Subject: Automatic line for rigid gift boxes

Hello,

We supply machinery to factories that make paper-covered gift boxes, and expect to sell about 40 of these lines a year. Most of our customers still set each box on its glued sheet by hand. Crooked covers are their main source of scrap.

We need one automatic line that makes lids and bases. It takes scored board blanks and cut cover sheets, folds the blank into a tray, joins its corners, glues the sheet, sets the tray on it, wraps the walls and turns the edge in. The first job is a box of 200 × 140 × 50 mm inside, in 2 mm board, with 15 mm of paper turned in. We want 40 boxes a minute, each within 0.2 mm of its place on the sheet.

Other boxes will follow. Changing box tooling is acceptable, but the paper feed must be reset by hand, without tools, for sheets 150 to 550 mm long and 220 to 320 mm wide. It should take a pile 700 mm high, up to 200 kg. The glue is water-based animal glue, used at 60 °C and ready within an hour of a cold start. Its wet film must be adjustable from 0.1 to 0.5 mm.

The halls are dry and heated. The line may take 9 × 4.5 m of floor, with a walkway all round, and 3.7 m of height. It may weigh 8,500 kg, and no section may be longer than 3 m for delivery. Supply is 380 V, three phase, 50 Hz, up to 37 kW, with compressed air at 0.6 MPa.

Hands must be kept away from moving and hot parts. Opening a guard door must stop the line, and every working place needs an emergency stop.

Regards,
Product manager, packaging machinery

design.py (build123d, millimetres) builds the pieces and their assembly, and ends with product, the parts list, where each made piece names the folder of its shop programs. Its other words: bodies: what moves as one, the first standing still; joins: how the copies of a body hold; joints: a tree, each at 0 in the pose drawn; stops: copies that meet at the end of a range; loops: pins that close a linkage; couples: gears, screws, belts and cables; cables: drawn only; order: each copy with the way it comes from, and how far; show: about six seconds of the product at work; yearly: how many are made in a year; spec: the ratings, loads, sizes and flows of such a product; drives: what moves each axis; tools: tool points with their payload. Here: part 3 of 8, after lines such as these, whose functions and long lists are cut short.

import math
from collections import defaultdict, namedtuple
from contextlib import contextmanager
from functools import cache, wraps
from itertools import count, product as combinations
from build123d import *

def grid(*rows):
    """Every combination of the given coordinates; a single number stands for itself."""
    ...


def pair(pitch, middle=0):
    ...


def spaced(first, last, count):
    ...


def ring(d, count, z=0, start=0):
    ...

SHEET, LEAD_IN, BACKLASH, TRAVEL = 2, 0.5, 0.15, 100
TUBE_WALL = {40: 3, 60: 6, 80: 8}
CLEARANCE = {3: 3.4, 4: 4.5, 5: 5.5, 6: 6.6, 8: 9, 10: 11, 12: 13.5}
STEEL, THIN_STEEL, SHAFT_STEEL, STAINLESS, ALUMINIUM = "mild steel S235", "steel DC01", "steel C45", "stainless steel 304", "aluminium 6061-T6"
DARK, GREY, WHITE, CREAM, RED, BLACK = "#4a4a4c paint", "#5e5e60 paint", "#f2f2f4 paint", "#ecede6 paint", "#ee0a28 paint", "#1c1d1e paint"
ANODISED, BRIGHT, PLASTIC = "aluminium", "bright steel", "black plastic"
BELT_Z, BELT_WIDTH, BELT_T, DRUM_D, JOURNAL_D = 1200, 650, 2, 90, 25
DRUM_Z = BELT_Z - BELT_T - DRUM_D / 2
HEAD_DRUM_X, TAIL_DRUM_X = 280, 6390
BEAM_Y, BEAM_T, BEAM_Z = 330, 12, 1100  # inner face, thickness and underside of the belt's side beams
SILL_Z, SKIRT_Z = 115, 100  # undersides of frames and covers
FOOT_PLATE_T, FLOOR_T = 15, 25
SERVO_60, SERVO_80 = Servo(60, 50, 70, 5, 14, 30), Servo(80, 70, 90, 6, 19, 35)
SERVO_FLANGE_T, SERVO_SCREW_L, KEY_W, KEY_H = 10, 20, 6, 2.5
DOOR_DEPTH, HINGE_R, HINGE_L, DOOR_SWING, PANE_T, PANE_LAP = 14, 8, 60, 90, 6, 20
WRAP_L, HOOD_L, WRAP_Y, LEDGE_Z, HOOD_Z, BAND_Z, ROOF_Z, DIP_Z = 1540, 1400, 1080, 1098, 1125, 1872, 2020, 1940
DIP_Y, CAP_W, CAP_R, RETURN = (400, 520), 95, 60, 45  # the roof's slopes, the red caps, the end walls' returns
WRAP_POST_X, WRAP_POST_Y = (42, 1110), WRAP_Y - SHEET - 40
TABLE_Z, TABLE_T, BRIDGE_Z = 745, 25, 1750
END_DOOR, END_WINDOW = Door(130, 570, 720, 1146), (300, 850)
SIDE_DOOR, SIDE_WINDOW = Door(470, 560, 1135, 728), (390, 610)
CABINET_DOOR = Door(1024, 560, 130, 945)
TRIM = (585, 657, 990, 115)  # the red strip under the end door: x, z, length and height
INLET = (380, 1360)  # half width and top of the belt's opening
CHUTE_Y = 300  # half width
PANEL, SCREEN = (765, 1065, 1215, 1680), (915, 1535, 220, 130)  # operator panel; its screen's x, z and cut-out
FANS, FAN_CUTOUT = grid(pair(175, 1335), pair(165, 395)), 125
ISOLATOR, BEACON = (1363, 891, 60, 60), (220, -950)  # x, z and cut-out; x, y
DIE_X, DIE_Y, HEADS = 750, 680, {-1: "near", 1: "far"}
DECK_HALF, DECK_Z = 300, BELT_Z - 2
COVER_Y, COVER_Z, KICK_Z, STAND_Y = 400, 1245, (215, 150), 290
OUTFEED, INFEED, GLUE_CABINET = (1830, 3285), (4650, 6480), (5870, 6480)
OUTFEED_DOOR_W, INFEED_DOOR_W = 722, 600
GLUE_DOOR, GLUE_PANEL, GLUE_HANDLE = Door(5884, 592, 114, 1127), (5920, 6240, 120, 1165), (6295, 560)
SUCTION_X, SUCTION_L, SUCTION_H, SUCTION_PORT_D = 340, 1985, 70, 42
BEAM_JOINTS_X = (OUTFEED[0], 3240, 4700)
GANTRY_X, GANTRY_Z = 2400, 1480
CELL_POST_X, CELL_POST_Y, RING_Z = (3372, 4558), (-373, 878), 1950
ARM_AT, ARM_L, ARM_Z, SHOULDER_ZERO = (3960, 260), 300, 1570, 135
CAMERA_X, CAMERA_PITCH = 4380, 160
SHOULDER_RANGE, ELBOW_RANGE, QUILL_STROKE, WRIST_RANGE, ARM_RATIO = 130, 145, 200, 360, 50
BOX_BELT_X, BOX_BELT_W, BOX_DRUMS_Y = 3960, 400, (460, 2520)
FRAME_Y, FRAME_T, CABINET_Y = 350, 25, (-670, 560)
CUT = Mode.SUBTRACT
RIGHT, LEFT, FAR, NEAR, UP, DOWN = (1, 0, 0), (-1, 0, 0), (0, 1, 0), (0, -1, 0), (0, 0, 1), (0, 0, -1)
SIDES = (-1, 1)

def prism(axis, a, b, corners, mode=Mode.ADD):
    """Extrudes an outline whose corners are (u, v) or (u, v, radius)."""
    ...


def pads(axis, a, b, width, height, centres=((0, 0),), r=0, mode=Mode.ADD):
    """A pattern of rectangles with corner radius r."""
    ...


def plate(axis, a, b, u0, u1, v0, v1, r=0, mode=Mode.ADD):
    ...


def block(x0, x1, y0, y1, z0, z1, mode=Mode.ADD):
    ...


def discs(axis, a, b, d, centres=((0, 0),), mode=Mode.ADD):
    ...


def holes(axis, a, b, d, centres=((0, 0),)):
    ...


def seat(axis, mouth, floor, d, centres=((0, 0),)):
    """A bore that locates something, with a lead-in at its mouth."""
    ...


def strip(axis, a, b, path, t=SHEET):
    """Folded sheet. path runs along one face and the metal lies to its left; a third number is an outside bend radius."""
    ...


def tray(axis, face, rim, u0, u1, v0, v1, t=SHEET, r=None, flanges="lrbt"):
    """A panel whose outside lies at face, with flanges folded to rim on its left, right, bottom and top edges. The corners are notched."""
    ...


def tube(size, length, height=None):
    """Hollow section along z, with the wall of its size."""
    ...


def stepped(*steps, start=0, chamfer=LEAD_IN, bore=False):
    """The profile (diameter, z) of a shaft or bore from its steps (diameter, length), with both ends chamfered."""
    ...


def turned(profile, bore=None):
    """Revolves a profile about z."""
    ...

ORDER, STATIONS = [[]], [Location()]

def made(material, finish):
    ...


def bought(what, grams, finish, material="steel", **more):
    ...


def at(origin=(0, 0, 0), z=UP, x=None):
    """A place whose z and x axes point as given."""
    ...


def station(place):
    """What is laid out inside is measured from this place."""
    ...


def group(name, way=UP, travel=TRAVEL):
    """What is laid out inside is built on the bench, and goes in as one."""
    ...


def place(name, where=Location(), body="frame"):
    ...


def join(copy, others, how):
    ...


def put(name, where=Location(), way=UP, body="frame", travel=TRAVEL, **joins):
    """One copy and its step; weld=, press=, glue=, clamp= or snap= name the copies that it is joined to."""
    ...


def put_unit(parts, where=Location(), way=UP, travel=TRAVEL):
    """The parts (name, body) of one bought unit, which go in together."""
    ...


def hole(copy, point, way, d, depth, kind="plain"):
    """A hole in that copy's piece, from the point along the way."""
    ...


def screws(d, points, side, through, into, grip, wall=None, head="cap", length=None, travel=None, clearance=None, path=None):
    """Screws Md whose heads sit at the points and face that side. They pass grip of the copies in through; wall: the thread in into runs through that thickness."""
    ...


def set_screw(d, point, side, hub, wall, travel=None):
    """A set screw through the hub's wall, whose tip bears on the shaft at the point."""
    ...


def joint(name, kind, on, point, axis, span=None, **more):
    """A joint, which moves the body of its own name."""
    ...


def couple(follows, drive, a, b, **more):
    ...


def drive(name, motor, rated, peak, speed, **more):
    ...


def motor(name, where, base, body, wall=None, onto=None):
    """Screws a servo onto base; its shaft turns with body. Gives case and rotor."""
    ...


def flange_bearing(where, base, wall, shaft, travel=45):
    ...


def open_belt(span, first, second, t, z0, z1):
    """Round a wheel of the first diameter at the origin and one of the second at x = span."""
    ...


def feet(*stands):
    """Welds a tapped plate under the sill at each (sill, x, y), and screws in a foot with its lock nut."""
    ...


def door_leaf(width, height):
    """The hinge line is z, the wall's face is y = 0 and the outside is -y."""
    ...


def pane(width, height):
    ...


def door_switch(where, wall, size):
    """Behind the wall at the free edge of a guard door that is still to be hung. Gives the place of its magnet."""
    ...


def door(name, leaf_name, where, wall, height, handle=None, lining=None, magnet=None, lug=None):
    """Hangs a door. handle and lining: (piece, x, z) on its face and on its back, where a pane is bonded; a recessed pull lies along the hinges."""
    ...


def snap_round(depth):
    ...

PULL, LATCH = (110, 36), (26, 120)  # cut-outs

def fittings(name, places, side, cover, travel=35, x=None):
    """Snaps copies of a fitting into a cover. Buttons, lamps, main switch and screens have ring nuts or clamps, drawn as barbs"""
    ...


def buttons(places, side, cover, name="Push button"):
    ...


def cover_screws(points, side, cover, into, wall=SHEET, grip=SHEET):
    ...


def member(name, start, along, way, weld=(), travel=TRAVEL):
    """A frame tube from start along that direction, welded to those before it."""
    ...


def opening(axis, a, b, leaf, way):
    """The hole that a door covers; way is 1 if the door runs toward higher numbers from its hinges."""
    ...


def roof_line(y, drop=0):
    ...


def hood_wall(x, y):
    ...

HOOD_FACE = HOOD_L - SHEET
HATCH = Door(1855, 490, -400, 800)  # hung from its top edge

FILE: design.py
HATCH_PULL = (HINGE_R + HATCH.width - 58, HATCH.height / 2)


@made(THIN_STEEL, WHITE)
def make_hood_front():
    x = HOOD_FACE - SHEET
    with BuildPart() as p:
        hood_wall(x, WRAP_Y - 6)
        plate("x", x, HOOD_FACE, -INLET[0], INLET[0], HOOD_Z - 20, INLET[1], 10, CUT)
        plate("x", x, HOOD_FACE, HATCH.z + 30, HATCH.z + HATCH.height - 30, HATCH.start - HATCH.width + 30, HATCH.start - 30, 10, CUT)
        for s in SIDES:
            opening("x", x, HOOD_FACE, SIDE_DOOR._replace(start=s * SIDE_DOOR.start), s)
    return p.part


@made(THIN_STEEL, WHITE)
def make_hood_back():
    with BuildPart() as p:
        hood_wall(-SHEET, WRAP_Y - 6)
        plate("x", -SHEET, 0, -CHUTE_Y - 5, CHUTE_Y + 5, HOOD_Z - 20, BELT_Z + 140, 10, CUT)  # outlet
    return p.part


@made(THIN_STEEL, WHITE)
def make_hood_roof():
    with BuildPart() as p:
        strip("x", 0, HOOD_FACE - SHEET, roof_line(WRAP_Y - CAP_R))
        pads("z", ROOF_Z - SHEET, ROOF_Z, 440, 190, grid(DIE_X + 130, pair(2 * (DIE_Y - 50))), 10, CUT)
    return p.part


@made(THIN_STEEL, WHITE)
def make_hood_hatch():
    with BuildPart() as p:
        door_leaf(HATCH.width, HATCH.height)
        pads("y", -DOOR_DEPTH, 0, *PULL[::-1], [HATCH_PULL], 2, CUT)
    return p.part


@made(THIN_STEEL, RED)
def make_roof_cap():
    with BuildPart() as p:
        strip("x", -HOOD_L / 2, HOOD_L / 2, [(0, BAND_Z), (0, ROOF_Z + SHEET, CAP_R), (-CAP_W, ROOF_Z + SHEET)])
    return p.part


@made(THIN_STEEL, RED)
def make_roof_cap_end():
    with BuildPart() as p:
        prism("x", -SHEET / 2, SHEET / 2, [(0, BAND_Z), (0, ROOF_Z + SHEET, CAP_R), (-CAP_W, ROOF_Z + SHEET), (-CAP_W, BAND_Z)])
    return p.part


@made(THIN_STEEL, DARK)
def make_wrapper_back():
    with BuildPart() as p:
        plate("x", -SHEET, 0, 6 - WRAP_Y, WRAP_Y - 6, SKIRT_Z, HOOD_Z - 1, 4)
    return p.part


@made(STAINLESS, "stainless steel")
def make_outlet_chute():
    """The transfer sets the wrapped box back on the belt, which runs it off over the head drum."""
    with BuildPart() as p:
        strip("y", -CHUTE_Y, CHUTE_Y, [(HEAD_DRUM_X - 46, BELT_Z - 22), (0, HOOD_Z), (0, HOOD_Z - 45)])
    return p.part


@made(THIN_STEEL, DARK)
def make_cabinet_front():
    x = WRAP_L + SHEET
    with BuildPart() as p:
        strip("y", -WRAP_Y, WRAP_Y, [(x, SKIRT_Z), (x, LEDGE_Z), (HOOD_L, LEDGE_Z)])
        for s in SIDES:
            opening("x", WRAP_L, x, CABINET_DOOR._replace(start=s * CABINET_DOOR.start), -s)
        plate("x", WRAP_L, x, -40, 230, 215, 300, 10, CUT)  # cable way
    return p.part


def glazed_leaf(leaf, window, x):
    door_leaf(leaf.width, leaf.height)
    pads("y", -DOOR_DEPTH, 0, *window, [(HINGE_R + x, leaf.height / 2)], 14, CUT)
    pads("y", -DOOR_DEPTH, 0, *LATCH, [(HINGE_R + leaf.width - 35, leaf.height / 2)], 2, CUT)


@made(THIN_STEEL, "#dcdddf paint")
def make_end_door():
    with BuildPart() as p:
        glazed_leaf(END_DOOR, END_WINDOW, END_DOOR.width / 2)
    return p.part


@made("PC", "clear")
def make_end_door_window():
    return pane(*END_WINDOW)


@made(THIN_STEEL, WHITE)
def make_side_door():
    with BuildPart() as p:
        glazed_leaf(SIDE_DOOR, SIDE_WINDOW, SIDE_DOOR.width / 2)
    return p.part


@made("PC", "clear")
def make_side_door_window():
    return pane(*SIDE_WINDOW)


@made(THIN_STEEL, DARK)
def make_cabinet_door():
    with BuildPart() as p:
        door_leaf(CABINET_DOOR.width, CABINET_DOOR.height)
        pads("y", -DOOR_DEPTH, 0, *LATCH, [(HINGE_R + CABINET_DOOR.width - 35, CABINET_DOOR.height / 2)], 2, CUT)
    return p.part


@bought("signal tower 50, amber and green, 24 V 4 W, on a pole", 300, "#e3b23c plastic", "PC")
def make_signal_tower():
    with BuildPart() as p:
        snap_round(12)
        turned([(18, 5), (18, 115), (52, 120), (52, 180), (50, 182), (52, 184), (52, 245), (40, 255)])
    return p.part


def hung(leaf, hinge, along, outside):
    """The place of an upright door: its hinge line passes hinge (x, y) a little before the leaf's edge."""
    z = Vector(along).cross(-Vector(outside))
    return at(Vector(*hinge, leaf.z + leaf.height * (z.Z < 0)) - Vector(along) * HINGE_R, tuple(z), along)


def wrapper_covers(sills, posts):
    wall_t, walls = TUBE_WALL[80], {}
    for s, sill in zip(SIDES, sills):
        walls[s] = put("Near end wall" if s < 0 else "Far end wall", way=(0, s, 0))
        cover_screws(grid((300, 1480), s * WRAP_Y, SILL_Z + 40), (0, s, 0), walls[s], sill, wall_t)
        for x in WRAP_POST_X:
            cover_screws(grid(x, s * WRAP_Y, (1000, 1820)), (0, s, 0), walls[s], posts[x, s], wall_t)
        put("End trim", Pos(TRIM[0], s * (WRAP_Y + SHEET / 2), TRIM[1]), (0, s, 0), travel=10, glue=walls[s])
    with group("hood", UP, 1900):
        roof = put("Hood roof")
        front, back = put("Hood front", way=RIGHT, weld=roof), put("Hood back", way=LEFT, weld=roof)
    with group("wrapper back", LEFT, HEAD_DRUM_X):
        lower = put("Wrapper back")
        cover_screws(grid(-SHEET, spaced(-240, 240, 3), HOOD_Z - 26), LEFT, lower, put("Outlet chute", way=RIGHT, travel=10))
    cabinet = put("Cabinet front", way=RIGHT, travel=200)
    for s in SIDES:
        y, post = s * (WRAP_Y - 28), posts[WRAP_POST_X[0], s]
        cover_screws(grid(HOOD_L, y, (1200, 1800)), RIGHT, walls[s], front)
        cover_screws(grid(WRAP_L + SHEET, y, (400, 1000)), RIGHT, cabinet, walls[s])
        for cover, heights in ((back, (1200, 1800)), (lower, (300, 1050))):
            cover_screws(grid(-SHEET, y, heights), LEFT, [cover, walls[s]], post, wall_t, 2 * SHEET)
        with station(Location((HOOD_L / 2 - SHEET, s * WRAP_Y, 0), (0, 0, 90 - 90 * s))):
            with group("roof cap"):
                cap = put("Roof cap")
                for end in SIDES:
                    put("Roof cap end", Pos(end * (HOOD_L + SHEET) / 2, 0, 0), (end, 0, 0), weld=cap)
            cover_screws(grid(pair(1000), 16 - CAP_W, ROOF_Z + SHEET), UP, cap, roof)
        for leaf, kind, where, wall in ((END_DOOR, "End", hung(END_DOOR, (END_DOOR.start, s * WRAP_Y), RIGHT, (0, s, 0)), walls[s]),
                                        (SIDE_DOOR, "Side", hung(SIDE_DOOR, (HOOD_FACE, s * SIDE_DOOR.start), (0, s, 0), RIGHT), front),
                                        (CABINET_DOOR, "Cabinet", hung(CABINET_DOOR, (WRAP_L + SHEET, s * CABINET_DOOR.start), (0, -s, 0), RIGHT), cabinet)):
            door(f"{HEADS[s]} {kind.lower()} door", f"{kind} door", where, wall, leaf.height, ("Door handle", HINGE_R + leaf.width - 35, leaf.height / 2),
                 *(() if wall is cabinet else ((f"{kind} door window", HINGE_R + leaf.width / 2, leaf.height / 2), door_switch(where, wall, leaf))))
    where = at((HOOD_FACE, HATCH.z, HATCH.start + HINGE_R), FAR, DOWN)
    door("hood hatch", "Hood hatch", where, front, HATCH.height, ("Recessed pull", *HATCH_PULL), magnet=door_switch(where, front, HATCH))
    panel, face = put("Operator panel", way=NEAR, travel=10), -WRAP_Y - SHEET
    cover_screws(grid((PANEL[0] + 10, PANEL[1] - 10), face, (PANEL[2] + 40, PANEL[3] - 25)), NEAR, panel, walls[-1])
    fittings("Touch screen", [(SCREEN[0], face, SCREEN[1])], NEAR, panel)
    keys = buttons(grid((820, 885, 950), face, (1275, 1355)), NEAR, panel) + buttons([(1015, face, 1315)], NEAR, panel, "Stop button")
    keys += buttons([(1040, -WRAP_Y, 800)], NEAR, walls[-1])
    keys += buttons([(-SHEET, -400, 1250)], LEFT, back, "Stop button")  # beside the outlet
    fittings("Filter fan", [(x, -WRAP_Y, z) for x, z in FANS], NEAR, walls[-1], 45)
    fittings("Main switch", [(ISOLATOR[0], -WRAP_Y, ISOLATOR[1])], NEAR, walls[-1], 80)
    buttons([(*BEACON, ROOF_Z)], UP, roof, "Signal tower")
    return keys


# ---------------------------------------------------------------- Suction belt

BEAM_OUT, STAND_TOP, DRUM_JOURNAL_L, DRUM_SLOT = BEAM_Y + BEAM_T, BEAM_Z - 60, 56, 32
BEAM_MID, LIP_Z = BEAM_Y + BEAM_T / 2, COVER_Z - SHEET
WRAPPER_LEGS_X, TAKE_UP_T, LUG_W = (300, 1010), 12, 16
FISH_T, FISH_Z, FISH_HOLES = FRAME_Y - BEAM_OUT, BEAM_Z + 18, (16, 32)  # holes on each side of a joint
SUCTION_BOXES_X = [SUCTION_X + k * (SUCTION_L + 5) for k in range(3)]
SUCTION_PORT = 850, BELT_Z - BELT_T - 0.5 - 38  # from each box's left end; height


def drum_profile(width):
    return stepped((JOURNAL_D, DRUM_JOURNAL_L), (DRUM_D, width), (JOURNAL_D, DRUM_JOURNAL_L), start=-width / 2 - DRUM_JOURNAL_L)


BELT_DRUM = stepped((JOURNAL_D, DRUM_JOURNAL_L + TAKE_UP_T), (DRUM_D, BELT_WIDTH), (JOURNAL_D, DRUM_JOURNAL_L + TAKE_UP_T), start=-BELT_WIDTH / 2 - DRUM_JOURNAL_L - TAKE_UP_T)
BOX_DRUM = drum_profile(BOX_BELT_W)


@made(SHAFT_STEEL, "zinc steel")
def make_belt_drum():
    with BuildPart() as p:
        turned(BELT_DRUM)  # not crowned
    return p.part


def endless_belt(length, width):
    """Round two drums, from x = 0 to length."""
    with BuildPart() as p:
        with BuildSketch(Plane.XZ):
            with Locations((length / 2, 0)):
                SlotCenterToCenter(length, DRUM_D + 2 * BELT_T)
                SlotCenterToCenter(length, DRUM_D, mode=CUT)
        extrude(amount=width / 2, both=True)
    return p.part


@bought("endless perforated conveyor belt 650 x 12500 x 2, polyurethane on fabric", 19000, "black rubber", "rubber", flexible=True)
def make_suction_belt():
    length = TAIL_DRUM_X - HEAD_DRUM_X
    with BuildPart() as p:
        add(endless_belt(length, BELT_WIDTH))
        holes("z", DRUM_D / 2 - 1, DRUM_D, 6, grid(spaced(130, length - 130, 40), spaced(-240, 240, 5)))
    return p.part


def beam(x0, x1, top):
    plate("y", -BEAM_T / 2, BEAM_T / 2, x0, x1, BEAM_Z, top)
    for x in SUCTION_BOXES_X:
        if x0 < x + SUCTION_PORT[0] < x1:
            holes("y", -BEAM_T / 2, BEAM_T / 2, SUCTION_PORT_D, [(x + SUCTION_PORT[0], SUCTION_PORT[1])])


@made(STEEL, BLACK)
def make_wrapper_belt_beam():
    with BuildPart() as p:
        beam(HEAD_DRUM_X, OUTFEED[0], DECK_Z)
        pads("y", -BEAM_T / 2, BEAM_T / 2, 150, 130, [(HEAD_DRUM_X, DRUM_Z)], 10)
        pads("y", -BEAM_T / 2, BEAM_T / 2, 90, BEAM_Z - TABLE_Z, grid(WRAPPER_LEGS_X, (BEAM_Z + TABLE_Z) / 2))
        pads("y", -BEAM_T / 2, BEAM_T / 2, DRUM_SLOT, 120, [(HEAD_DRUM_X, DRUM_Z + 60 - DRUM_SLOT / 2)], DRUM_SLOT / 2 - 1, CUT)
    return p.part


@made(STEEL, BLACK)
def make_outfeed_beam():
    with BuildPart() as p:
        beam(*BEAM_JOINTS_X[:2], LIP_Z)
    return p.part


@made(STEEL, BLACK)
def make_cell_belt_beam():
    with BuildPart() as p:
        beam(*BEAM_JOINTS_X[1:], DECK_Z)
    return p.part


@made(STEEL, BLACK)
def make_infeed_beam():
    with BuildPart() as p:
        beam(BEAM_JOINTS_X[2], INFEED[1], LIP_Z)
        pads("y", -BEAM_T / 2, BEAM_T / 2, 200, DRUM_SLOT, [(TAIL_DRUM_X + 70, DRUM_Z)], DRUM_SLOT / 2 - 1, CUT)
    return p.part


@made(STEEL, "zinc steel")
def make_take_up_plate():
    with BuildPart() as p:
        plate("y", -TAKE_UP_T / 2, TAKE_UP_T / 2, -120, 70, -50, 50, 6)
        holes("y", -TAKE_UP_T / 2, TAKE_UP_T / 2, DRUM_SLOT)
        pads("y", -TAKE_UP_T / 2, TAKE_UP_T / 2, 34, CLEARANCE[8] + 1, grid(-88, pair(64)), 4.5, CUT)
    return p.part


@made(STEEL, BLACK)
def make_take_up_lug():
    with BuildPart() as p:
        pads("x", -15, 0, LUG_W, 40, r=2)
    return p.part


@made(STEEL, "zinc steel")
def make_fish_plate():
    with BuildPart() as p:
        pads("y", *pair(FISH_T), 88, 32, r=4)
    return p.part


@made(THIN_STEEL, GREY)
def make_suction_box():
    top = BELT_Z - BELT_T - 0.5
    with BuildPart() as p:
        tray("z", top, top - SUCTION_H, 0, SUCTION_L, -BEAM_Y, BEAM_Y)
        pads("z", top - SHEET, top, 300, 10, grid(spaced(200, SUCTION_L - 200, 5), spaced(-240, 240, 5)), 4, CUT)
        holes("y", BEAM_Y - SHEET, BEAM_Y, SUCTION_PORT_D, [SUCTION_PORT])
    return p.part


@made(THIN_STEEL, GREY)
def make_suction_box_floor():
    bottom = BELT_Z - BELT_T - 0.5 - SUCTION_H
    with BuildPart() as p:
        plate("z", bottom - SHEET, bottom, 0, SUCTION_L, -BEAM_Y, BEAM_Y, 3)
    return p.part


@made(STEEL, DARK)
def make_outfeed_sill():
    with BuildPart() as p:
        tube(60, OUTFEED[1] - OUTFEED[0] - 20)
    return p.part


@made(STEEL, DARK)
def make_infeed_sill():
    with BuildPart() as p:
        tube(60, INFEED[1] - INFEED[0] - 20)
    return p.part


@made(STEEL, DARK)
def make_stand_cross_sill():
    with BuildPart() as p:
        tube(60, 2 * STAND_Y - 60)
    return p.part


@made(STEEL, DARK)
def make_stand_leg():
    with BuildPart() as p:
        tube(60, STAND_TOP - SILL_Z - 60)
    return p.part

@made(STEEL, DARK)
def make_stand_top():
    with BuildPart() as p:
        tube(60, 2 * BEAM_OUT + 20)
    return p.part


@made(STEEL, DARK)
def make_stand_shelf():
    with BuildPart() as p:
        pads("z", 0, FLOOR_T, 420, 2 * STAND_Y + 20, r=10)
    return p.part


def conveyor_door(width):
    kick = STAND_Y + 30 + SHEET
    strip("x", -width / 2 + 2, width / 2 - 2, [(kick, SKIRT_Z + 5), (kick, KICK_Z[1]), (COVER_Y, KICK_Z[0]), (COVER_Y, COVER_Z), (BEAM_Y, COVER_Z)])


@made(THIN_STEEL, GREY)
def make_outfeed_panel():
    with BuildPart() as p:
        conveyor_door(OUTFEED_DOOR_W)
    return p.part


@made(THIN_STEEL, GREY)
def make_infeed_panel():
    with BuildPart() as p:
        conveyor_door(INFEED_DOOR_W)
    return p.part


GLUE_FACE = COVER_Y - DOOR_DEPTH


def on_glue_door(x, z):
    return x - GLUE_DOOR.start + HINGE_R, z - GLUE_DOOR.z


@made(THIN_STEEL, WHITE)
def make_glue_cover():
    with BuildPart() as p:
        strip("x", *GLUE_CABINET, [(-BEAM_Y, COVER_Z), (-GLUE_FACE, COVER_Z), (-GLUE_FACE, SILL_Z - SHEET), (20 - STAND_Y, SILL_Z - SHEET)])
        opening("y", -GLUE_FACE, SHEET - GLUE_FACE, GLUE_DOOR, 1)
    return p.part


@made(THIN_STEEL, WHITE)
def make_glue_door():
    (x0, z0), (x1, _) = on_glue_door(*GLUE_PANEL[::2]), on_glue_door(*GLUE_PANEL[1::2])
    with BuildPart() as p:
        door_leaf(GLUE_DOOR.width, GLUE_DOOR.height)
        plate("y", -DOOR_DEPTH, 0, x0 + 30, x1 - 90, z0 + 160, z0 + 300, 10, CUT)  # behind the vents
        pads("y", -DOOR_DEPTH, 0, *PULL[::-1], [on_glue_door(*GLUE_HANDLE)], 2, CUT)
    return p.part


@made(THIN_STEEL, GREY)
def make_glue_panel():
    x0, x1, z0, z1 = GLUE_PANEL
    with BuildPart() as p:
        prism("y", -COVER_Y - SHEET, -COVER_Y, [(x0, z0, 4), (x1, z0, 4), (x1 - 10, z1, 90), (x0, z1, 4)])
        pads("y", -COVER_Y - SHEET, -COVER_Y, 44, 6, grid(spaced(x0 + 65, x0 + 185, 3), spaced(300, 400, 5)), 2, CUT)
    return p.part


@bought("side channel blower 1.5 kW 380 V, 210 m3/h, 190 mbar, twin inlet", 21000, "#9aa0a6 paint", "aluminium")
def make_blower():
    with BuildPart() as p:
        pads("z", 0, 8, 260, 240, r=8)
        discs("x", -130, -30, 320, [(0, 175)])
        discs("x", -30, 170, 170, [(0, 175)])
        discs("x", -40, 110, 76, grid(pair(110), 45))
        block(20, 110, -45, 45, 250, 300)
    return p.part


@bought("hose elbow 42, plain spigot for bonding", 45, PLASTIC, "PVC")
def make_hose_elbow():
    with BuildPart() as p:
        discs("y", -BEAM_T, 50, SUCTION_PORT_D - 0.1)
        discs("z", -50, 0, SUCTION_PORT_D - 2, [(0, 28)])
        holes("y", -BEAM_T, 46, SUCTION_PORT_D - 6)
        holes("z", -50, 0, SUCTION_PORT_D - 8, [(0, 28)])
    return p.part


def stand(name, module, legs_x, beam_name, shelves_x):
    """Gives the sills, the belt's beams and the shelves, near before far."""
    z = SILL_Z + 30
    near = member(f"{name} sill", (module[0] + 10, -STAND_Y, z), RIGHT, UP)
    cross = [member("Stand cross sill", (x, 30 - STAND_Y, z), FAR, UP, [near]) for x in legs_x]
    sills = [near, member(f"{name} sill", (module[0] + 10, STAND_Y, z), RIGHT, UP, cross)]
    shelves = [put("Stand shelf", Pos(x, 0, z + 30), travel=20, weld=sills) for x in shelves_x]
    tops = []
    for x in legs_x:
        legs = [member("Stand leg", (x, s * STAND_Y, z + 30), UP, UP, [sill]) for s, sill in zip(SIDES, sills)]
        tops.append(member("Stand top", (x, -BEAM_OUT - 10, STAND_TOP + 30), FAR, UP, legs))
    beams = [put(beam_name, Pos(0, s * BEAM_MID, 0), weld=tops) for s in SIDES]
    feet(*((tie, x, y) for tie, x in zip(cross, legs_x) for y in pair(440)))
    return sills, beams, shelves


def blower(x, shelf):
    with station(Location((x, -60, SILL_Z + 60 + FLOOR_T), (0, 0, 180))):
        unit = put("Blower", way=[(0, 0, 5), (0, 500, 0)])
        screws(8, grid((-10, 115), pair(216), 8), UP, unit, shelf, 8, FLOOR_T)
    return unit


def stand_panel(name, width, x, s, sill, side_beam):
    panel = put(name, Location((x, 0, 0), (0, 0, 90 - 90 * s)), (0, s, 0))
    cover_screws(grid(pair(width - 140, x), s * BEAM_MID, COVER_Z), UP, panel, side_beam, None)
    cover_screws(grid(pair(width - 140, x), s * (STAND_Y + 30 + SHEET), SILL_Z + 16), (0, s, 0), panel, sill, TUBE_WALL[60])
    return panel


def stand_panels(name, width, first, sills, beams):
    return [stand_panel(name, width, x, s, sill, side_beam) for s, sill, side_beam in zip(SIDES, sills, beams) for x in pair(width, first + width)]


def glue_covers(sills, beams):
    middle, cover = sum(GLUE_CABINET) / 2, put("Glue cover", way=NEAR, travel=150)
    cover_screws(grid(pair(500, middle), -BEAM_MID, COVER_Z), UP, cover, beams[0], None)
    cover_screws(grid(pair(500, middle), -STAND_Y, SILL_Z - SHEET), DOWN, cover, sills[0], TUBE_WALL[60])
    stand_panel("Infeed panel", INFEED_DOOR_W, middle, 1, sills[1], beams[1])
    where = hung(GLUE_DOOR, (GLUE_DOOR.start, -GLUE_FACE), RIGHT, NEAR)
    leaf = door("glue door", "Glue door", where, cover, GLUE_DOOR.height, ("Recessed pull", *on_glue_door(*GLUE_HANDLE)), magnet=door_switch(where, cover, GLUE_DOOR))
    panel = put("Glue panel", way=NEAR, body=leaf.body, travel=10)
    cover_screws(grid((GLUE_PANEL[0] + 14, GLUE_PANEL[1] - 18), -COVER_Y - SHEET, (200, 1040)), NEAR, panel, leaf)


def head_drum(table):
    """The belt's end in the wrapper, with its drive."""
    beams = [put("Wrapper belt beam", Pos(0, s * BEAM_MID, 0), travel=480) for s in SIDES]
    for s, side_beam in zip(SIDES, beams):
        screws(6, grid(WRAPPER_LEGS_X, s * BEAM_MID, TABLE_Z - TABLE_T), DOWN, table, side_beam, TABLE_T)
    drum = put("Belt drum", at((HEAD_DRUM_X, 0, DRUM_Z), FAR), UP, "belt", 115)
    flange_bearing(at((HEAD_DRUM_X, -BEAM_OUT, DRUM_Z), NEAR), beams[0], BEAM_T, drum, 60)
    servo = motor("Belt servo", at((HEAD_DRUM_X, BEAM_OUT, DRUM_Z), NEAR, LEFT), beams[1], "belt", BEAM_T, drum)
    joint("belt", "hinge", "frame", (HEAD_DRUM_X, 0, DRUM_Z), NEAR)
    drive("belt", servo, 60, 180, 1800)
    return beams, drum, servo[0]


def tail_drum(beams):
    drum = put("Belt drum", at((TAIL_DRUM_X, 0, DRUM_Z), FAR), RIGHT, "tail drum", 150)
    for s, side_beam in zip(SIDES, beams):
        out, y = (0, s, 0), BEAM_OUT + TAKE_UP_T
        lug = put("Take up lug", Pos(TAIL_DRUM_X - 135, s * (BEAM_OUT + LUG_W / 2), DRUM_Z), out, travel=20, weld=side_beam)
        slider = put("Take up plate", Pos(TAIL_DRUM_X, s * (BEAM_OUT + TAKE_UP_T / 2), DRUM_Z), out, travel=60)
        screws(8, grid(TAIL_DRUM_X - 88, s * y, pair(64, DRUM_Z)), out, slider, side_beam, TAKE_UP_T, BEAM_T, length=20)
        screws(8, [(TAIL_DRUM_X - 160, s * (BEAM_OUT + LUG_W / 2), DRUM_Z)], LEFT, [], lug, 10, 15, length=40)
        flange_bearing(at((TAIL_DRUM_X, s * y, DRUM_Z), out), slider, TAKE_UP_T, drum)
    joint("tail drum", "hinge", "frame", (TAIL_DRUM_X, 0, DRUM_Z), NEAR)
    return drum


def fit_belt(name, where, body="frame"):
    belt = place(name, where, body)
    ORDER[-1].append({"put": [belt.name], "in_place": "threaded"})  # threaded round its drums and spliced, or laid between a pulley's flanges
    return belt


def join_modules(sections, head, tail):
    """Bolts the modules' beams together, and fits suction boxes and belt. sections: each module's beams, from the wrapper on."""
    for x, left, right in zip(BEAM_JOINTS_X, sections, sections[1:]):
        for k, s in enumerate(SIDES):
            fish = put("Fish plate", Pos(x, s * (BEAM_OUT + FISH_T / 2), FISH_Z), (0, s, 0), travel=2)
            for end, side_beam in zip(SIDES, (left[k], right[k])):
                screws(8, grid([x + end * dx for dx in FISH_HOLES], s * FRAME_Y, FISH_Z), (0, s, 0), fish, side_beam, FISH_T, BEAM_T)
    for x in SUCTION_BOXES_X:
        with group("suction box", [(1300, 0, 0), (0, 0, 125)] if x < WRAP_L else UP, 125):
            box = put("Suction box", Pos(x, 0, 0))
            put("Suction box floor", Pos(x, 0, 0), DOWN, weld=box)
        for dx in (110, 1870):
            for k, s in enumerate(SIDES):
                cover_screws([(x + dx, s * BEAM_OUT, DRUM_Z)], (0, s, 0), sections[sum(x + dx > j for j in BEAM_JOINTS_X)][k], box, grip=BEAM_T)
        port_x = x + SUCTION_PORT[0]
        put("Hose elbow", Pos(port_x, BEAM_OUT, SUCTION_PORT[1]), FAR, travel=15, glue=sections[sum(port_x > j for j in BEAM_JOINTS_X)][1])
    belt = fit_belt("Suction belt", Pos(HEAD_DRUM_X, 0, DRUM_Z))
    couple("tail drum", "belt", tail, head, belt=belt.name)


# Sensor gantry over the outfeed

GANTRY_BAR, GANTRY_Y, GANTRY_FOOT_T, HANGER_BAR, HANGER_DROP, HANGERS_Y = 40, 368, 10, 25, 110, (20, 200)  # the tallest box passes under the hangers
GUARD_ROD_D, GUARD_ROD_L, GUARD_RODS_Z, IONISER_Z = 16, 400, (1270, 1302), 1332
GANTRY_BASE, GANTRY_UNDER = COVER_Z + GANTRY_FOOT_T, GANTRY_Z - GANTRY_BAR


@made(ALUMINIUM, ANODISED)
def make_gantry_foot():
    with BuildPart() as p:
        plate("z", COVER_Z, GANTRY_BASE, -32, 32, -GANTRY_BAR / 2 - 6, GANTRY_Y - BEAM_Y + 4, 5)
    return p.part


@made(ALUMINIUM, ANODISED)
def make_gantry_post():
    with BuildPart() as p:
        pads("z", GANTRY_BASE, GANTRY_UNDER, GANTRY_BAR, GANTRY_BAR)
    return p.part


@made(ALUMINIUM, ANODISED)
def make_rod_post():
    with BuildPart() as p:
        pads("z", GANTRY_BASE, GUARD_RODS_Z[1] + 16, GANTRY_BAR, GANTRY_BAR)
    return p.part


@made("brass C360", "#c4bd8a brass")
def make_guard_rod():
    with BuildPart() as p:
        discs("z", 0, GUARD_ROD_L, GUARD_ROD_D)
    return p.part


@made(ALUMINIUM, ANODISED)
def make_sensor_gantry():
    with BuildPart() as p:
        pads("y", *pair(2 * GANTRY_Y + GANTRY_BAR), GANTRY_BAR, GANTRY_BAR, [(0, GANTRY_UNDER + GANTRY_BAR / 2)])
    return p.part


@made(ALUMINIUM, ANODISED)
def make_sensor_hanger():
    with BuildPart() as p:
        pads("z", -HANGER_DROP, 0, HANGER_BAR, HANGER_BAR)
    return p.part


@bought("photoelectric sensor, diffuse with background suppression, PNP, 24 V, M8 plug", 30, PLASTIC, "PBT-GF30")
def make_photo_sensor():
    with BuildPart() as p:
        pads("z", 0, 12, 22, 40, r=2)
        discs("y", 20, 30, 8, [(0, 6)])
    return p.part


@bought("ionising air nozzle, 24 V 3 W, flanged", 260, PLASTIC, "ABS")
def make_ioniser():
    with BuildPart() as p:
        pads("z", 0, 5, 36, 110, r=4)
        turned([(30, 5), (30, 90), (66, 120), (66, 220), (44, 240)])
    return p.part


@bought("emergency stop box 70 x 70, latching, 2 NC", 240, "#d81e1e plastic", "PC")
def make_stop_box():
    with BuildPart() as p:
        pads("z", 0, 4, 70, 96, r=6)
        pads("z", 4, 50, 70, 70, r=6)
        turned([(20, 50), (20, 58), (40, 60), (40, 68), (30, 73)])
    return p.part


def stop_box(side_beam):
    with station(at((OUTFEED[0] - 80, -BEAM_OUT, DRUM_Z), NEAR)):
        box = put("Stop box", travel=10)
        screws(4, grid(0, (-42, 40), 4), UP, box, side_beam, 4, BEAM_T, "button", 8)
    return box


def sensor(point, side, base, wall=None, x=None):
    with station(at(point, side, x)):
        eye = put("Photo sensor", body=base.body, travel=15)
        screws(3, grid(0, pair(25), 12), UP, eye, base, 12, wall)
    return eye


def gantry_side(side_beam, panels):
    """A tall and a short post with two low rods between them, beside the belt's near edge. Gives the tall post."""
    xs, posts, soles = (0, GUARD_ROD_L + GANTRY_BAR), [], []
    with group("gantry side"):
        for x, name in zip(xs, ("Gantry post", "Rod post")):
            way = RIGHT if x else LEFT
            with group("post", way, 20):
                soles.append(put("Gantry foot", Pos(x, -GANTRY_Y, 0)))
                posts.append(put(name, Pos(x, -GANTRY_Y, 0), travel=20))
                screws(5, grid(x, pair(24, -GANTRY_Y), COVER_Z), DOWN, soles[-1], posts[-1], GANTRY_FOOT_T, head="sunk")
            if not x:
                rods = [put("Guard rod", at((GANTRY_BAR / 2, -GANTRY_Y, z), RIGHT), RIGHT, travel=20) for z in GUARD_RODS_Z]
            for rod, z in zip(rods, GUARD_RODS_Z):
                screws(6, [(x + way[0] * GANTRY_BAR / 2, -GANTRY_Y, z)], way, posts[-1], rod, GANTRY_BAR, head="sunk")
    for x, sole in zip(xs, soles):
        panel = min(panels, key=lambda c: abs(c.place.position.X - sole.place.position.X))
        screws(6, grid(pair(44, x), -BEAM_MID, GANTRY_BASE), UP, [sole, panel], side_beam, GANTRY_FOOT_T + SHEET)
    return posts[0]


def sensor_gantry(beams, panels):
    posts, eyes = [], []
    for s, side_beam, covers in zip(SIDES, beams, (panels[:2], panels[2:])):
        with station(Location((GANTRY_X, 0, 0), (0, 0, 90 + 90 * s))):
            posts.append(gantry_side(side_beam, covers))
    with station(Pos(GANTRY_X, 0, 0)):
        with group("gantry", UP, 200):
            bar = put("Sensor gantry")
            for y in HANGERS_Y:
                hanger = put("Sensor hanger", Pos(0, y, GANTRY_UNDER), DOWN, travel=10)
                screws(6, [(0, y, GANTRY_Z)], UP, bar, hanger, GANTRY_BAR, head="sunk")
                eyes.append(sensor((HANGER_BAR / 2, y, GANTRY_UNDER - HANGER_DROP + 45), RIGHT, hanger))
        for s, post in zip(SIDES, posts):
            screws(6, [(0, s * GANTRY_Y, GANTRY_Z)], UP, bar, post, GANTRY_BAR, head="sunk")
        with station(at((GANTRY_BAR / 2, GANTRY_Y, IONISER_Z), RIGHT)):
            eyes.append(put("Ioniser", travel=10))
            screws(4, grid(0, pair(90), 5), UP, eyes[-1], posts[1], 5)
    return eyes


# Glue supply

TANK_X, TANK, BATH, BATH_RIM = 6040, (300, 400), (340, 500, 290), 28
LID_T, PUMP_Y, HEATER_Y = 6, 80, -228
FILLER_D, FILLER_AT = 110, (-50, -100)
TANK_Z = SILL_Z + 60 + FLOOR_T


def trough(length, width, floor, top):
    x, rim = length / 2, BATH[0] / 2 + BATH_RIM
    strip("y", -width / 2, width / 2, [(-rim, top), (-x, top), (-x, floor), (x, floor), (x, top), (rim, top)])


def trough_end(length, floor):
    prism("y", -SHEET / 2, SHEET / 2, [(-length / 2, BATH[2]), (-length / 2, floor, 4), (length / 2, floor, 4), (length / 2, BATH[2])])


@made(STAINLESS, "stainless steel")
def make_water_bath():
    with BuildPart() as p:
        trough(*BATH[:2], 0, BATH[2] - SHEET)
    return p.part


@made(STAINLESS, "stainless steel")
def make_water_bath_end():
    with BuildPart() as p:
        trough_end(BATH[0], 0)
    return p.part


@made(STAINLESS, "stainless steel")
def make_glue_tank():
    with BuildPart() as p:
        trough(*TANK, 40, BATH[2])
    return p.part


@made(STAINLESS, "stainless steel")
def make_glue_tank_end():
    with BuildPart() as p:
        trough_end(TANK[0], 40)
    return p.part


@bought("immersion heater 380 V 4 kW with thermostat and thermal cut-out, clamp-on", 1400, "stainless steel", "stainless steel")
def make_bath_heater():
    with BuildPart() as p:
        pads("z", 0, 6, 34, 120, r=4)
        pads("z", 6, 60, 32, 60, r=6)
        discs("z", 20 - BATH[2], 0, 10, grid(0, pair(40)))
    return p.part


@bought("immersion glue pump 380 V 180 W, 12 l/min", 4200, "#9aa0a6 paint", "aluminium")
def make_glue_pump():
    with BuildPart() as p:
        pads("z", 0, 8, 130, 130, r=10)
        discs("z", 8, 170, 110)
        discs("z", -150, 0, 30)
        discs("z", -190, -150, 84)
        discs("y", -65, 0, 20, [(0, 24)])
    return p.part


@made(STAINLESS, "stainless steel")
def make_tank_lid():
    with BuildPart() as p:
        pads("z", 0, LID_T, BATH[0] + 2 * BATH_RIM, BATH[1] + 16, r=8)
        holes("z", 0, LID_T, 90, [(0, PUMP_Y)])
        holes("z", 0, LID_T, 26, [(100, -PUMP_Y)])  # glue return
        holes("z", 0, LID_T, FILLER_D, [FILLER_AT])
        holes("z", 0, LID_T, 30, [(0, -HEATER_Y)])  # fills and vents the water bath
        pads("z", 0, LID_T, 60, 14, [(0, HEATER_Y)], 6, CUT)
    return p.part


@bought("loose stainless lid 130 with knob, for a 110 opening", 160, "stainless steel", "stainless steel")
def make_filler_lid():
    with BuildPart() as p:
        turned([(FILLER_D - 1, -LID_T), (FILLER_D - 1, 0), (130, 0), (130, 1), (12, 6), (12, 16), (30, 20), (30, 30)])
    return p.part


def glue_supply(shelf):
    """The tank hangs in the water bath; its lid carries heater and pump."""
    with station(Pos(TANK_X, 0, TANK_Z)):
        with group("glue supply", [(0, 0, 5), (0, -700, 0)]):
            for name, width in (("Water bath", BATH[1]), ("Glue tank", TANK[1])):
                with group(name.lower(), UP, BATH[2]):
                    vessel = put(name)
                    for s in SIDES:
                        put(name + " end", Pos(0, s * (width + SHEET) / 2, 0), (0, s, 0), weld=vessel)
                if name == "Water bath":
                    bath = vessel
            top = BATH[2] + SHEET
            lid = put("Tank lid", Pos(0, 0, top))
            screws(5, grid(pair(BATH[0] + 2 * BATH_RIM - 20), pair(300), top + LID_T), UP, [lid, vessel], bath, LID_T + SHEET, SHEET, "button")
            pump = put("Glue pump", Pos(0, PUMP_Y, top + LID_T), travel=200)
            screws(6, grid(pair(106), pair(106, PUMP_Y), top + LID_T + 8), UP, pump, lid, 8, LID_T)
            put("Filler lid", Pos(*FILLER_AT, top + LID_T), travel=10, rests=lid)
            heater = put("Bath heater", Location((0, HEATER_Y, top + LID_T), (0, 0, 90)), travel=BATH[2])
            screws(5, grid(pair(96), HEATER_Y, top + LID_T + 6), UP, heater, lid, 6, LID_T, "button")
    join(bath, shelf, "rests")
    return pump, heater


# ---------------------------------------------------------------- Robot cell: frame

CELL_SPAN, CELL_DEPTH = CELL_POST_X[1] - CELL_POST_X[0] - 80, CELL_POST_Y[1] - CELL_POST_Y[0] - 65
CELL_INSIDE_Y, BOX_TIE_Y = CELL_POST_Y[0] + 25, 600
CellFrame = namedtuple("CellFrame", "front rear bridges camera_beam floor belt_ties beams")
CELL_FEET = grid((CELL_POST_X[0], 4420, CELL_POST_X[1]), -270) + grid(CELL_POST_X, (300, 780))


@made(STEEL, DARK)
def make_cell_front_post():
    with BuildPart() as p:
        tube(80, RING_Z + 40 - SILL_Z, 50)
    return p.part


@made(STEEL, DARK)
def make_cell_front_tie():
    with BuildPart() as p:
        tube(80, CELL_SPAN, 50)
    return p.part


@made(STEEL, BLACK)
def make_frame_post():
    """For the cell's back and for the corner taper."""
    with BuildPart() as p:
        tube(80, RING_Z + 40 - SILL_Z)
    return p.part


@made(STEEL, BLACK)
def make_frame_tie():
    with BuildPart() as p:
        tube(80, CELL_SPAN)
    return p.part


@made(STEEL, DARK)
def make_cell_side_tie():
    with BuildPart() as p:
        tube(80, CELL_DEPTH)
    return p.part


@made(STEEL, DARK)
def make_cell_floor():
    with BuildPart() as p:
        plate("z", SILL_Z + 80, SILL_Z + 80 + FLOOR_T, CELL_POST_X[0] - 30, CELL_POST_X[1] + 30, CELL_INSIDE_Y + 5, CELL_POST_Y[1] - 45, 10)
    return p.part


def cell_frame():
    (x0, x1), (y0, y1), low, middle = CELL_POST_X, CELL_POST_Y, SILL_Z + 40, BEAM_Z - 40
    first = put("Cell front post", Pos(x0, y0, SILL_Z))
    ties = [put("Cell front tie", at((x0 + 40, y0, z), RIGHT, UP), RIGHT, weld=first) for z in (low, RING_Z)]
    front = [first, put("Cell front post", Pos(x1, y0, SILL_Z), RIGHT, weld=ties)]
    along = lambda x, z, base: member("Cell side tie", (x, CELL_INSIDE_Y, z), FAR, FAR, [base])
    sills = {x: along(x, low, base) for x, base in ((x0, front[0]), (4420, ties[0]), (x1, front[1]))}
    carriers, tops = ([along(x, z, post) for x, post in zip(CELL_POST_X, front)] for z in (middle, RING_Z))
    bridges = [along(x, RING_Z, ties[1]) for x in pair(300, ARM_AT[0])]
    camera_beam = along(CAMERA_X, RING_Z, ties[1])
    floor = put("Cell floor", travel=30, weld=list(sills.values()))
    belt_ties = [member("Frame tie", (x0 + 40, BOX_TIE_Y, middle), RIGHT, UP, carriers)]
    rear = [put("Frame post", Pos(x, y1, SILL_Z), FAR, weld=[sills[x], carrier, top]) for x, carrier, top in zip(CELL_POST_X, carriers, tops)]
    member("Frame tie", (x0 + 40, y1, low), RIGHT, FAR, rear + [sills[4420]])
    belt_ties.append(member("Frame tie", (x0 + 40, y1, middle), RIGHT, FAR, rear))
    member("Frame tie", (x0 + 40, y1, RING_Z), RIGHT, FAR, rear + bridges + [camera_beam])
    beams = [put("Cell belt beam", Pos(0, s * BEAM_MID, 0), weld=carriers) for s in SIDES]
    feet(*((sills[x], x, y) for x, y in CELL_FEET))
    return CellFrame(front, rear, bridges, camera_beam, floor, belt_ties, beams)


@made(ALUMINIUM, ANODISED)
def make_camera_plate():
    with BuildPart() as p:
        pads("z", -10, 0, CAMERA_PITCH + 110, 110, r=8)
        holes("z", -10, 0, 42, grid(pair(CAMERA_PITCH), 0))
    return p.part


@bought("camera 10 megapixel, GigE, 24 V 5 W, with 12 mm C-mount lens", 380, "black plastic", "aluminium")
def make_camera():
    with BuildPart() as p:
        pads("z", 0, 6, 50, 76, r=4)
        pads("z", 6, 60, 44, 44, r=3)
        turned([(36, -36), (40, -34), (40, -8), (32, 0)])
    return p.part


@bought("ring light 100, white LED, 24 V 8 W", 170, "#e8e8e0 plastic", "PC")
def make_ring_light():
    with BuildPart() as p:
        turned(stepped((100, 20), start=-20), [(60, -20), (46, 0)])
    return p.part


def cameras(camera_beam):
    top, fitted = RING_Z - 40, []
    with station(Pos(CAMERA_X, 0, top)):
        with group("cameras", DOWN):
            base = put("Camera plate")
            for x in pair(CAMERA_PITCH):
                light = put("Ring light", Pos(x, 0, -10), DOWN, travel=10)
                screws(4, grid(pair(80, x), 0, 0), UP, base, light, 10)
                camera = put("Camera", Pos(x, 0, 0), travel=45)
                screws(4, grid(x, pair(62), 6), UP, camera, base, 6, 10, length=12)
                fitted.append((camera, light))
        screws(6, grid(0, pair(70), -10), DOWN, base, camera_beam, 10, TUBE_WALL[80])
    return fitted


# ---------------------------------------------------------------- Robot cell: SCARA arm
# It hangs from two bridges. z = 0 is the top of the outer arm.

Reducer = namedtuple("Reducer", "flange circle body height output bolts screw bore")
SHOULDER_GEAR, ELBOW_GEAR = Reducer(138, 125, 113, 62, 80, 60, 8, SERVO_80.shaft), Reducer(107, 96, 86, 52, 64, 46, 6, SERVO_60.shaft)
WEB_T, REDUCER_FLANGE_T, COLUMN_D, COLUMN_WALL, ARM_PLATE_T = 15, 16, 180, 15, 25
INNER_ARM_Z, INNER_ARM_H, OUTER_ARM_W, OUTER_ARM_R, RIM_H, RIM_T = -WEB_T - ELBOW_GEAR.height, 40, 124, 53, 22, 8
SHOULDER_Z, COLUMN_TOP = INNER_ARM_Z + SHOULDER_GEAR.height + WEB_T, RING_Z + 40 - ARM_Z
WRIST_MOTOR_X, QUILL_MOTOR_X, ARM_DECK_Z, ARM_COVER_Z, ARM_COVER_R = 92, 187.3, 67, 232, 50  # the motors' places stretch both belts by 0.1%
DECK_POSTS = grid((145, 245), pair(88))
QUILL_D, QUILL_LEAD, QUILL_Z, NUT_RING_D, NUT_BOLTS, PULLEY_BOLTS = 20, 20, (-190, 255), 56, 66, 31
BELT_PITCH, BELT_BACK, PULLEY_W, PULLEY_Z = 5, 2, 14, -WEB_T - 2
PULLEY_FLANGE_H, PULLEY_FLANGE_T = 3, 0.8
GRIPPER_HUB, GRIPPER_T = (44, 36), 8
SHOULDER_UNIT = "strain wave gear unit 32, 50:1, sealed, with crossed roller bearing, 76 N m rated, 216 N m peak"
ELBOW_UNIT = "strain wave gear unit 25, 50:1, sealed, with crossed roller bearing, 39 N m rated, 98 N m peak"
QUILL_UNIT = "ball screw spline 20 x 20, hollow, with two nuts in their own bearings"


def reducer_case(size):
    """The input side lies on z = 0 and the output below it."""
    with BuildPart() as p:
        turned(stepped((size.body, size.height - REDUCER_FLANGE_T - 1), (size.flange, REDUCER_FLANGE_T), start=1 - size.height),
               stepped((size.output + 0.1, 4.95), (size.output + 12.1, 10.1), (size.output + 0.1, size.height - 16.05), start=1 - size.height, chamfer=0))
    return p.part


def reducer_output(size):
    with BuildPart() as p:
        turned(stepped((size.output, 6), (size.output + 12, 10), (size.output, size.height - 20), start=-size.height))
        seat("z", -4, -26, size.output - 5.9)
    return p.part


def wave_generator(size):
    with BuildPart() as p:
        turned(stepped((size.output - 6, 10), (size.bore + 16, 11), start=-22), stepped((size.bore, 21), start=-22, bore=True))
    return p.part


@bought(SHOULDER_UNIT, 1900, "blackened steel")
def make_shoulder_gear_case():
    return reducer_case(SHOULDER_GEAR)


@bought(SHOULDER_UNIT, 1250, BRIGHT)
def make_shoulder_gear_output():
    return reducer_output(SHOULDER_GEAR)


@bought(SHOULDER_UNIT, 300, BRIGHT)
def make_shoulder_gear_input():
    return wave_generator(SHOULDER_GEAR)


@bought(ELBOW_UNIT, 900, "blackened steel")
def make_elbow_gear_case():
    return reducer_case(ELBOW_GEAR)


@bought(ELBOW_UNIT, 600, BRIGHT)
def make_elbow_gear_output():
    return reducer_output(ELBOW_GEAR)


@bought(ELBOW_UNIT, 180, BRIGHT)
def make_elbow_gear_input():
    return wave_generator(ELBOW_GEAR)


@made(STEEL, DARK)
def make_arm_plate():
    with BuildPart() as p:
        pads("z", 0, ARM_PLATE_T, 380, 260, r=12)
        holes("z", 0, ARM_PLATE_T, 120)
    return p.part


@made(ALUMINIUM, WHITE)
def make_arm_column():
    with BuildPart() as p:
        discs("z", SHOULDER_Z, COLUMN_TOP, COLUMN_D)
        holes("z", SHOULDER_Z, COLUMN_TOP, COLUMN_D - 2 * COLUMN_WALL)
    return p.part


@made(ALUMINIUM, ANODISED)
def make_shoulder_plate():
    with BuildPart() as p:
        discs("z", -WEB_T, 0, COLUMN_D)
        seat("z", 0, -WEB_T, SERVO_80.pilot)
    return p.part


def inner_arm_outline(z0, z1, inset=0, mode=Mode.ADD):
    with BuildSketch(Plane.XY.offset(z0)) as sketch:
        with Locations((ARM_L / 2, 0)):
            SlotCenterToCenter(ARM_L, 112 - 2 * inset)
    extrude(sketch.sketch, z1 - z0, mode=mode)


@made(ALUMINIUM, WHITE)
def make_inner_arm():
    with BuildPart() as p:
        inner_arm_outline(-INNER_ARM_H, 0)
        inner_arm_outline(-INNER_ARM_H, -WEB_T, 9, CUT)
    return p.part


@made("aluminium 5052-H32", WHITE)
def make_inner_arm_cover():
    with BuildPart() as p:
        inner_arm_outline(-INNER_ARM_H - SHEET, -INNER_ARM_H)
    return p.part


def outer_arm_outline(z0, z1, inset=0, mode=Mode.ADD):
    pads("z", z0, z1, ARM_L + OUTER_ARM_W - 2 * inset, OUTER_ARM_W - 2 * inset, [(ARM_L / 2, 0)], OUTER_ARM_R - inset, mode)


@made(ALUMINIUM, WHITE)
def make_outer_arm():
    with BuildPart() as p:
        outer_arm_outline(-WEB_T - RIM_H, 0)
        outer_arm_outline(-WEB_T - RIM_H, -WEB_T, RIM_T, CUT)
        seat("z", 0, -WEB_T, SERVO_60.pilot, grid((0, WRIST_MOTOR_X), 0))
        seat("z", 0, -WEB_T, NUT_RING_D, [(ARM_L, 0)])
    return p.part


@made(ALUMINIUM, ANODISED)
def make_arm_deck():
    with BuildPart() as p:
        plate("z", -WEB_T, 0, 133, ARM_L + 45, -54, 54, 24)
        seat("z", 0, -WEB_T, SERVO_60.pilot, [(QUILL_MOTOR_X, 0)])
        seat("z", 0, -WEB_T, NUT_RING_D, [(ARM_L, 0)])
    return p.part


@bought("aluminium spacer 14 x 6.6 x 52", 17, ANODISED, "aluminium")
def make_deck_spacer():
    with BuildPart() as p:
        discs("z", 0, ARM_DECK_Z - WEB_T, 14)
    return p.part


@made("aluminium 5052-H32", WHITE)
def make_arm_shell():
    x, y, r = (ARM_L + OUTER_ARM_W) / 2 + SHEET, OUTER_ARM_W / 2 + SHEET, ARM_COVER_R
    with BuildPart() as p:
        strip("z", -WEB_T, ARM_COVER_Z, [(0, -y), (x, -y, r), (x, y, r), (0, y)])
    return p.part


@made("aluminium 5052-H32", WHITE)
def make_arm_lid():
    with BuildPart() as p:
        pads("z", ARM_COVER_Z, ARM_COVER_Z + SHEET, ARM_L + OUTER_ARM_W + 2 * SHEET, OUTER_ARM_W + 2 * SHEET, [(ARM_L / 2, 0)], ARM_COVER_R)
        holes("z", ARM_COVER_Z, ARM_COVER_Z + SHEET, 38, grid((0, ARM_L), 0))
    return p.part


def pulley_d(teeth):
    return teeth * BELT_PITCH / math.pi - 1.14


def pulley(teeth, bore, flanged=False):
    with BuildPart() as p:
        turned(stepped((pulley_d(teeth), PULLEY_W), start=-PULLEY_W, chamfer=0), stepped((bore, PULLEY_W), start=-PULLEY_W, bore=True))
        holes("z", -PULLEY_W, 0, 3.2, [c[:2] for c in ring(pulley_d(teeth) - 1.2, teeth, start=180 / teeth)])
        for z in (-PULLEY_W, -PULLEY_FLANGE_T) if flanged else ():
            turned(*(stepped((pulley_d(teeth) + 2 * s * PULLEY_FLANGE_H, PULLEY_FLANGE_T), start=z, chamfer=0) for s in (1, -1)))
    return p.part


@bought("timing pulley 5M, 20 teeth, bore 14", 20, ANODISED, "aluminium")
def make_wrist_motor_pulley():
    return pulley(20, SERVO_60.shaft)


@bought("timing pulley 5M, 60 teeth, two flanges, bore 22", 230, ANODISED, "aluminium")
def make_wrist_pulley():
    return pulley(60, 22, flanged=True)


@bought("timing pulley 5M, 32 teeth, bore 14", 60, ANODISED, "aluminium")
def make_quill_motor_pulley():
    return pulley(32, SERVO_60.shaft)


@bought("timing pulley 5M, 32 teeth, two flanges, bore 22", 50, ANODISED, "aluminium")
def make_quill_pulley():
    return pulley(32, 22, flanged=True)


def timing_belt(span, first, second):
    return open_belt(span, pulley_d(first), pulley_d(second), BELT_BACK, 1 - PULLEY_W, -1)  # its teeth are left off


@bought("timing belt 620-5M-12", 22, "black rubber", "rubber", flexible=True)
def make_wrist_belt():
    return timing_belt(ARM_L - WRIST_MOTOR_X, 20, 60)


@bought("timing belt 385-5M-12", 14, "black rubber", "rubber", flexible=True)
def make_quill_belt():
    return timing_belt(ARM_L - QUILL_MOTOR_X, 32, 32)


@bought(QUILL_UNIT, 820, BRIGHT, "bearing steel")
def make_quill():
    with BuildPart() as p:
        turned(stepped((QUILL_D - 0.02, QUILL_Z[1] - QUILL_Z[0]), start=QUILL_Z[0]), stepped((10, QUILL_Z[1] - QUILL_Z[0]), start=QUILL_Z[0], chamfer=0))
    return p.part


@bought(QUILL_UNIT, 260, "blackened steel", "bearing steel")
def make_quill_nut_ring():
    with BuildPart() as p:
        turned(stepped((NUT_RING_D - 0.02, WEB_T), (76, 6), (NUT_RING_D, 16), start=-WEB_T), stepped((42.1, 14.95), (50.1, 16.1), (42.1, 5.95), start=-WEB_T, chamfer=0))
    return p.part


def quill_nut():
    with BuildPart() as p:
        turned(stepped((42, -PULLEY_Z), (50, 16), (42, 12), start=PULLEY_Z), stepped((QUILL_D + 0.04, 28 - PULLEY_Z), start=PULLEY_Z, chamfer=0))
    return p.part


@bought(QUILL_UNIT, 400, BRIGHT, "bearing steel")
def make_spline_nut():
    return quill_nut()


@bought(QUILL_UNIT, 400, BRIGHT, "bearing steel")
def make_screw_nut():
    return quill_nut()


GRIPPER_HUB_PROFILE = stepped(GRIPPER_HUB), stepped((QUILL_D, GRIPPER_HUB[1]), bore=True)


@made(ALUMINIUM, ANODISED)
def make_gripper_hub():
    with BuildPart() as p:
        turned(*GRIPPER_HUB_PROFILE)
    return p.part


@made(ALUMINIUM, ANODISED)
def make_gripper_plate():
    with BuildPart() as p:
        pads("z", -GRIPPER_T, 0, 150, 90, r=12)
        pads("z", -GRIPPER_T, 0, 22, 36, grid(pair(84), 0), 6, CUT)
        holes("z", -GRIPPER_T, 0, 10)
    return p.part


def strain_wave(name, size, servo, base, output_body):
    """Servo on top of a web and its gear unit beneath. Gives the servo and the unit's output."""
    kind, turning = name.capitalize() + " gear", name + " motor"
    unit = motor(servo, at(z=DOWN), base, turning, WEB_T)
    joint(turning, "hinge", base.body, (0, 0, 0), UP)
    with station(Pos(0, 0, -WEB_T)):
        wave = put(kind + " input", way=DOWN, body=turning, travel=25)
        set_screw(6, (0, size.bore / 2, -6.5), FAR, wave, 8, 65)
        if output_body != name:
            hole(base, (0, OUTER_ARM_W / 2, -6.5), NEAR, 8, RIM_T)
        case, output = put_unit([(kind + " case", base.body), (kind + " output", output_body)], way=DOWN, travel=30)
        screws(5, ring(size.circle, 6, -REDUCER_FLANGE_T), DOWN, case, base, REDUCER_FLANGE_T, WEB_T)
    couple(turning, name, wave, output, ratio=-ARM_RATIO if output_body == name else ARM_RATIO, unit=True)
    return unit, output


def belt_stage(name, nut_name, turning, base, servo, motor_x, teeth):
    """One of the quill's nuts in a plate whose top is z = 0, with its belt and servo."""
    kind, rotor = name.capitalize(), name + " motor"
    with station(Pos(ARM_L, 0, 0)):
        outer, nut = put_unit([("Quill nut ring", base.body), (nut_name, turning)], travel=25)
        screws(4, ring(NUT_BOLTS, 4, 6, 45), UP, outer, base, 6, WEB_T)
    with station(Pos(motor_x, 0, 0)):
        with group(f"{name} servo", UP, 40):
            unit = put_unit([(servo, base.body), (servo + " rotor", rotor)], at(z=DOWN), UP, 40)
            small = put(kind + " motor pulley", Pos(0, 0, PULLEY_Z), DOWN, rotor, 20)
            set_screw(4, (0, SERVO_60.shaft / 2, PULLEY_Z - PULLEY_W / 2), FAR, small, (pulley_d(teeth) - SERVO_60.shaft) / 2)
        screws(5, ring(SERVO_60.circle, 4, SERVO_FLANGE_T, 45), UP, unit[0], base, SERVO_FLANGE_T, WEB_T)
        joint(rotor, "hinge", base.body, (0, 0, 0), UP)
    with group(f"{name} belt", DOWN, 30):
        wheel = put(kind + " pulley", Pos(ARM_L, 0, PULLEY_Z), DOWN, turning, 30)
        belt = fit_belt(kind + " belt", Pos(motor_x, 0, PULLEY_Z), base.body)
    with station(Pos(ARM_L, 0, 0)):
        screws(4, ring(PULLEY_BOLTS, 4, PULLEY_Z - PULLEY_W), DOWN, wheel, nut, PULLEY_W, head="sunk")
    couple(rotor, turning, small, wheel, belt=belt.name)
    return unit, nut, wheel
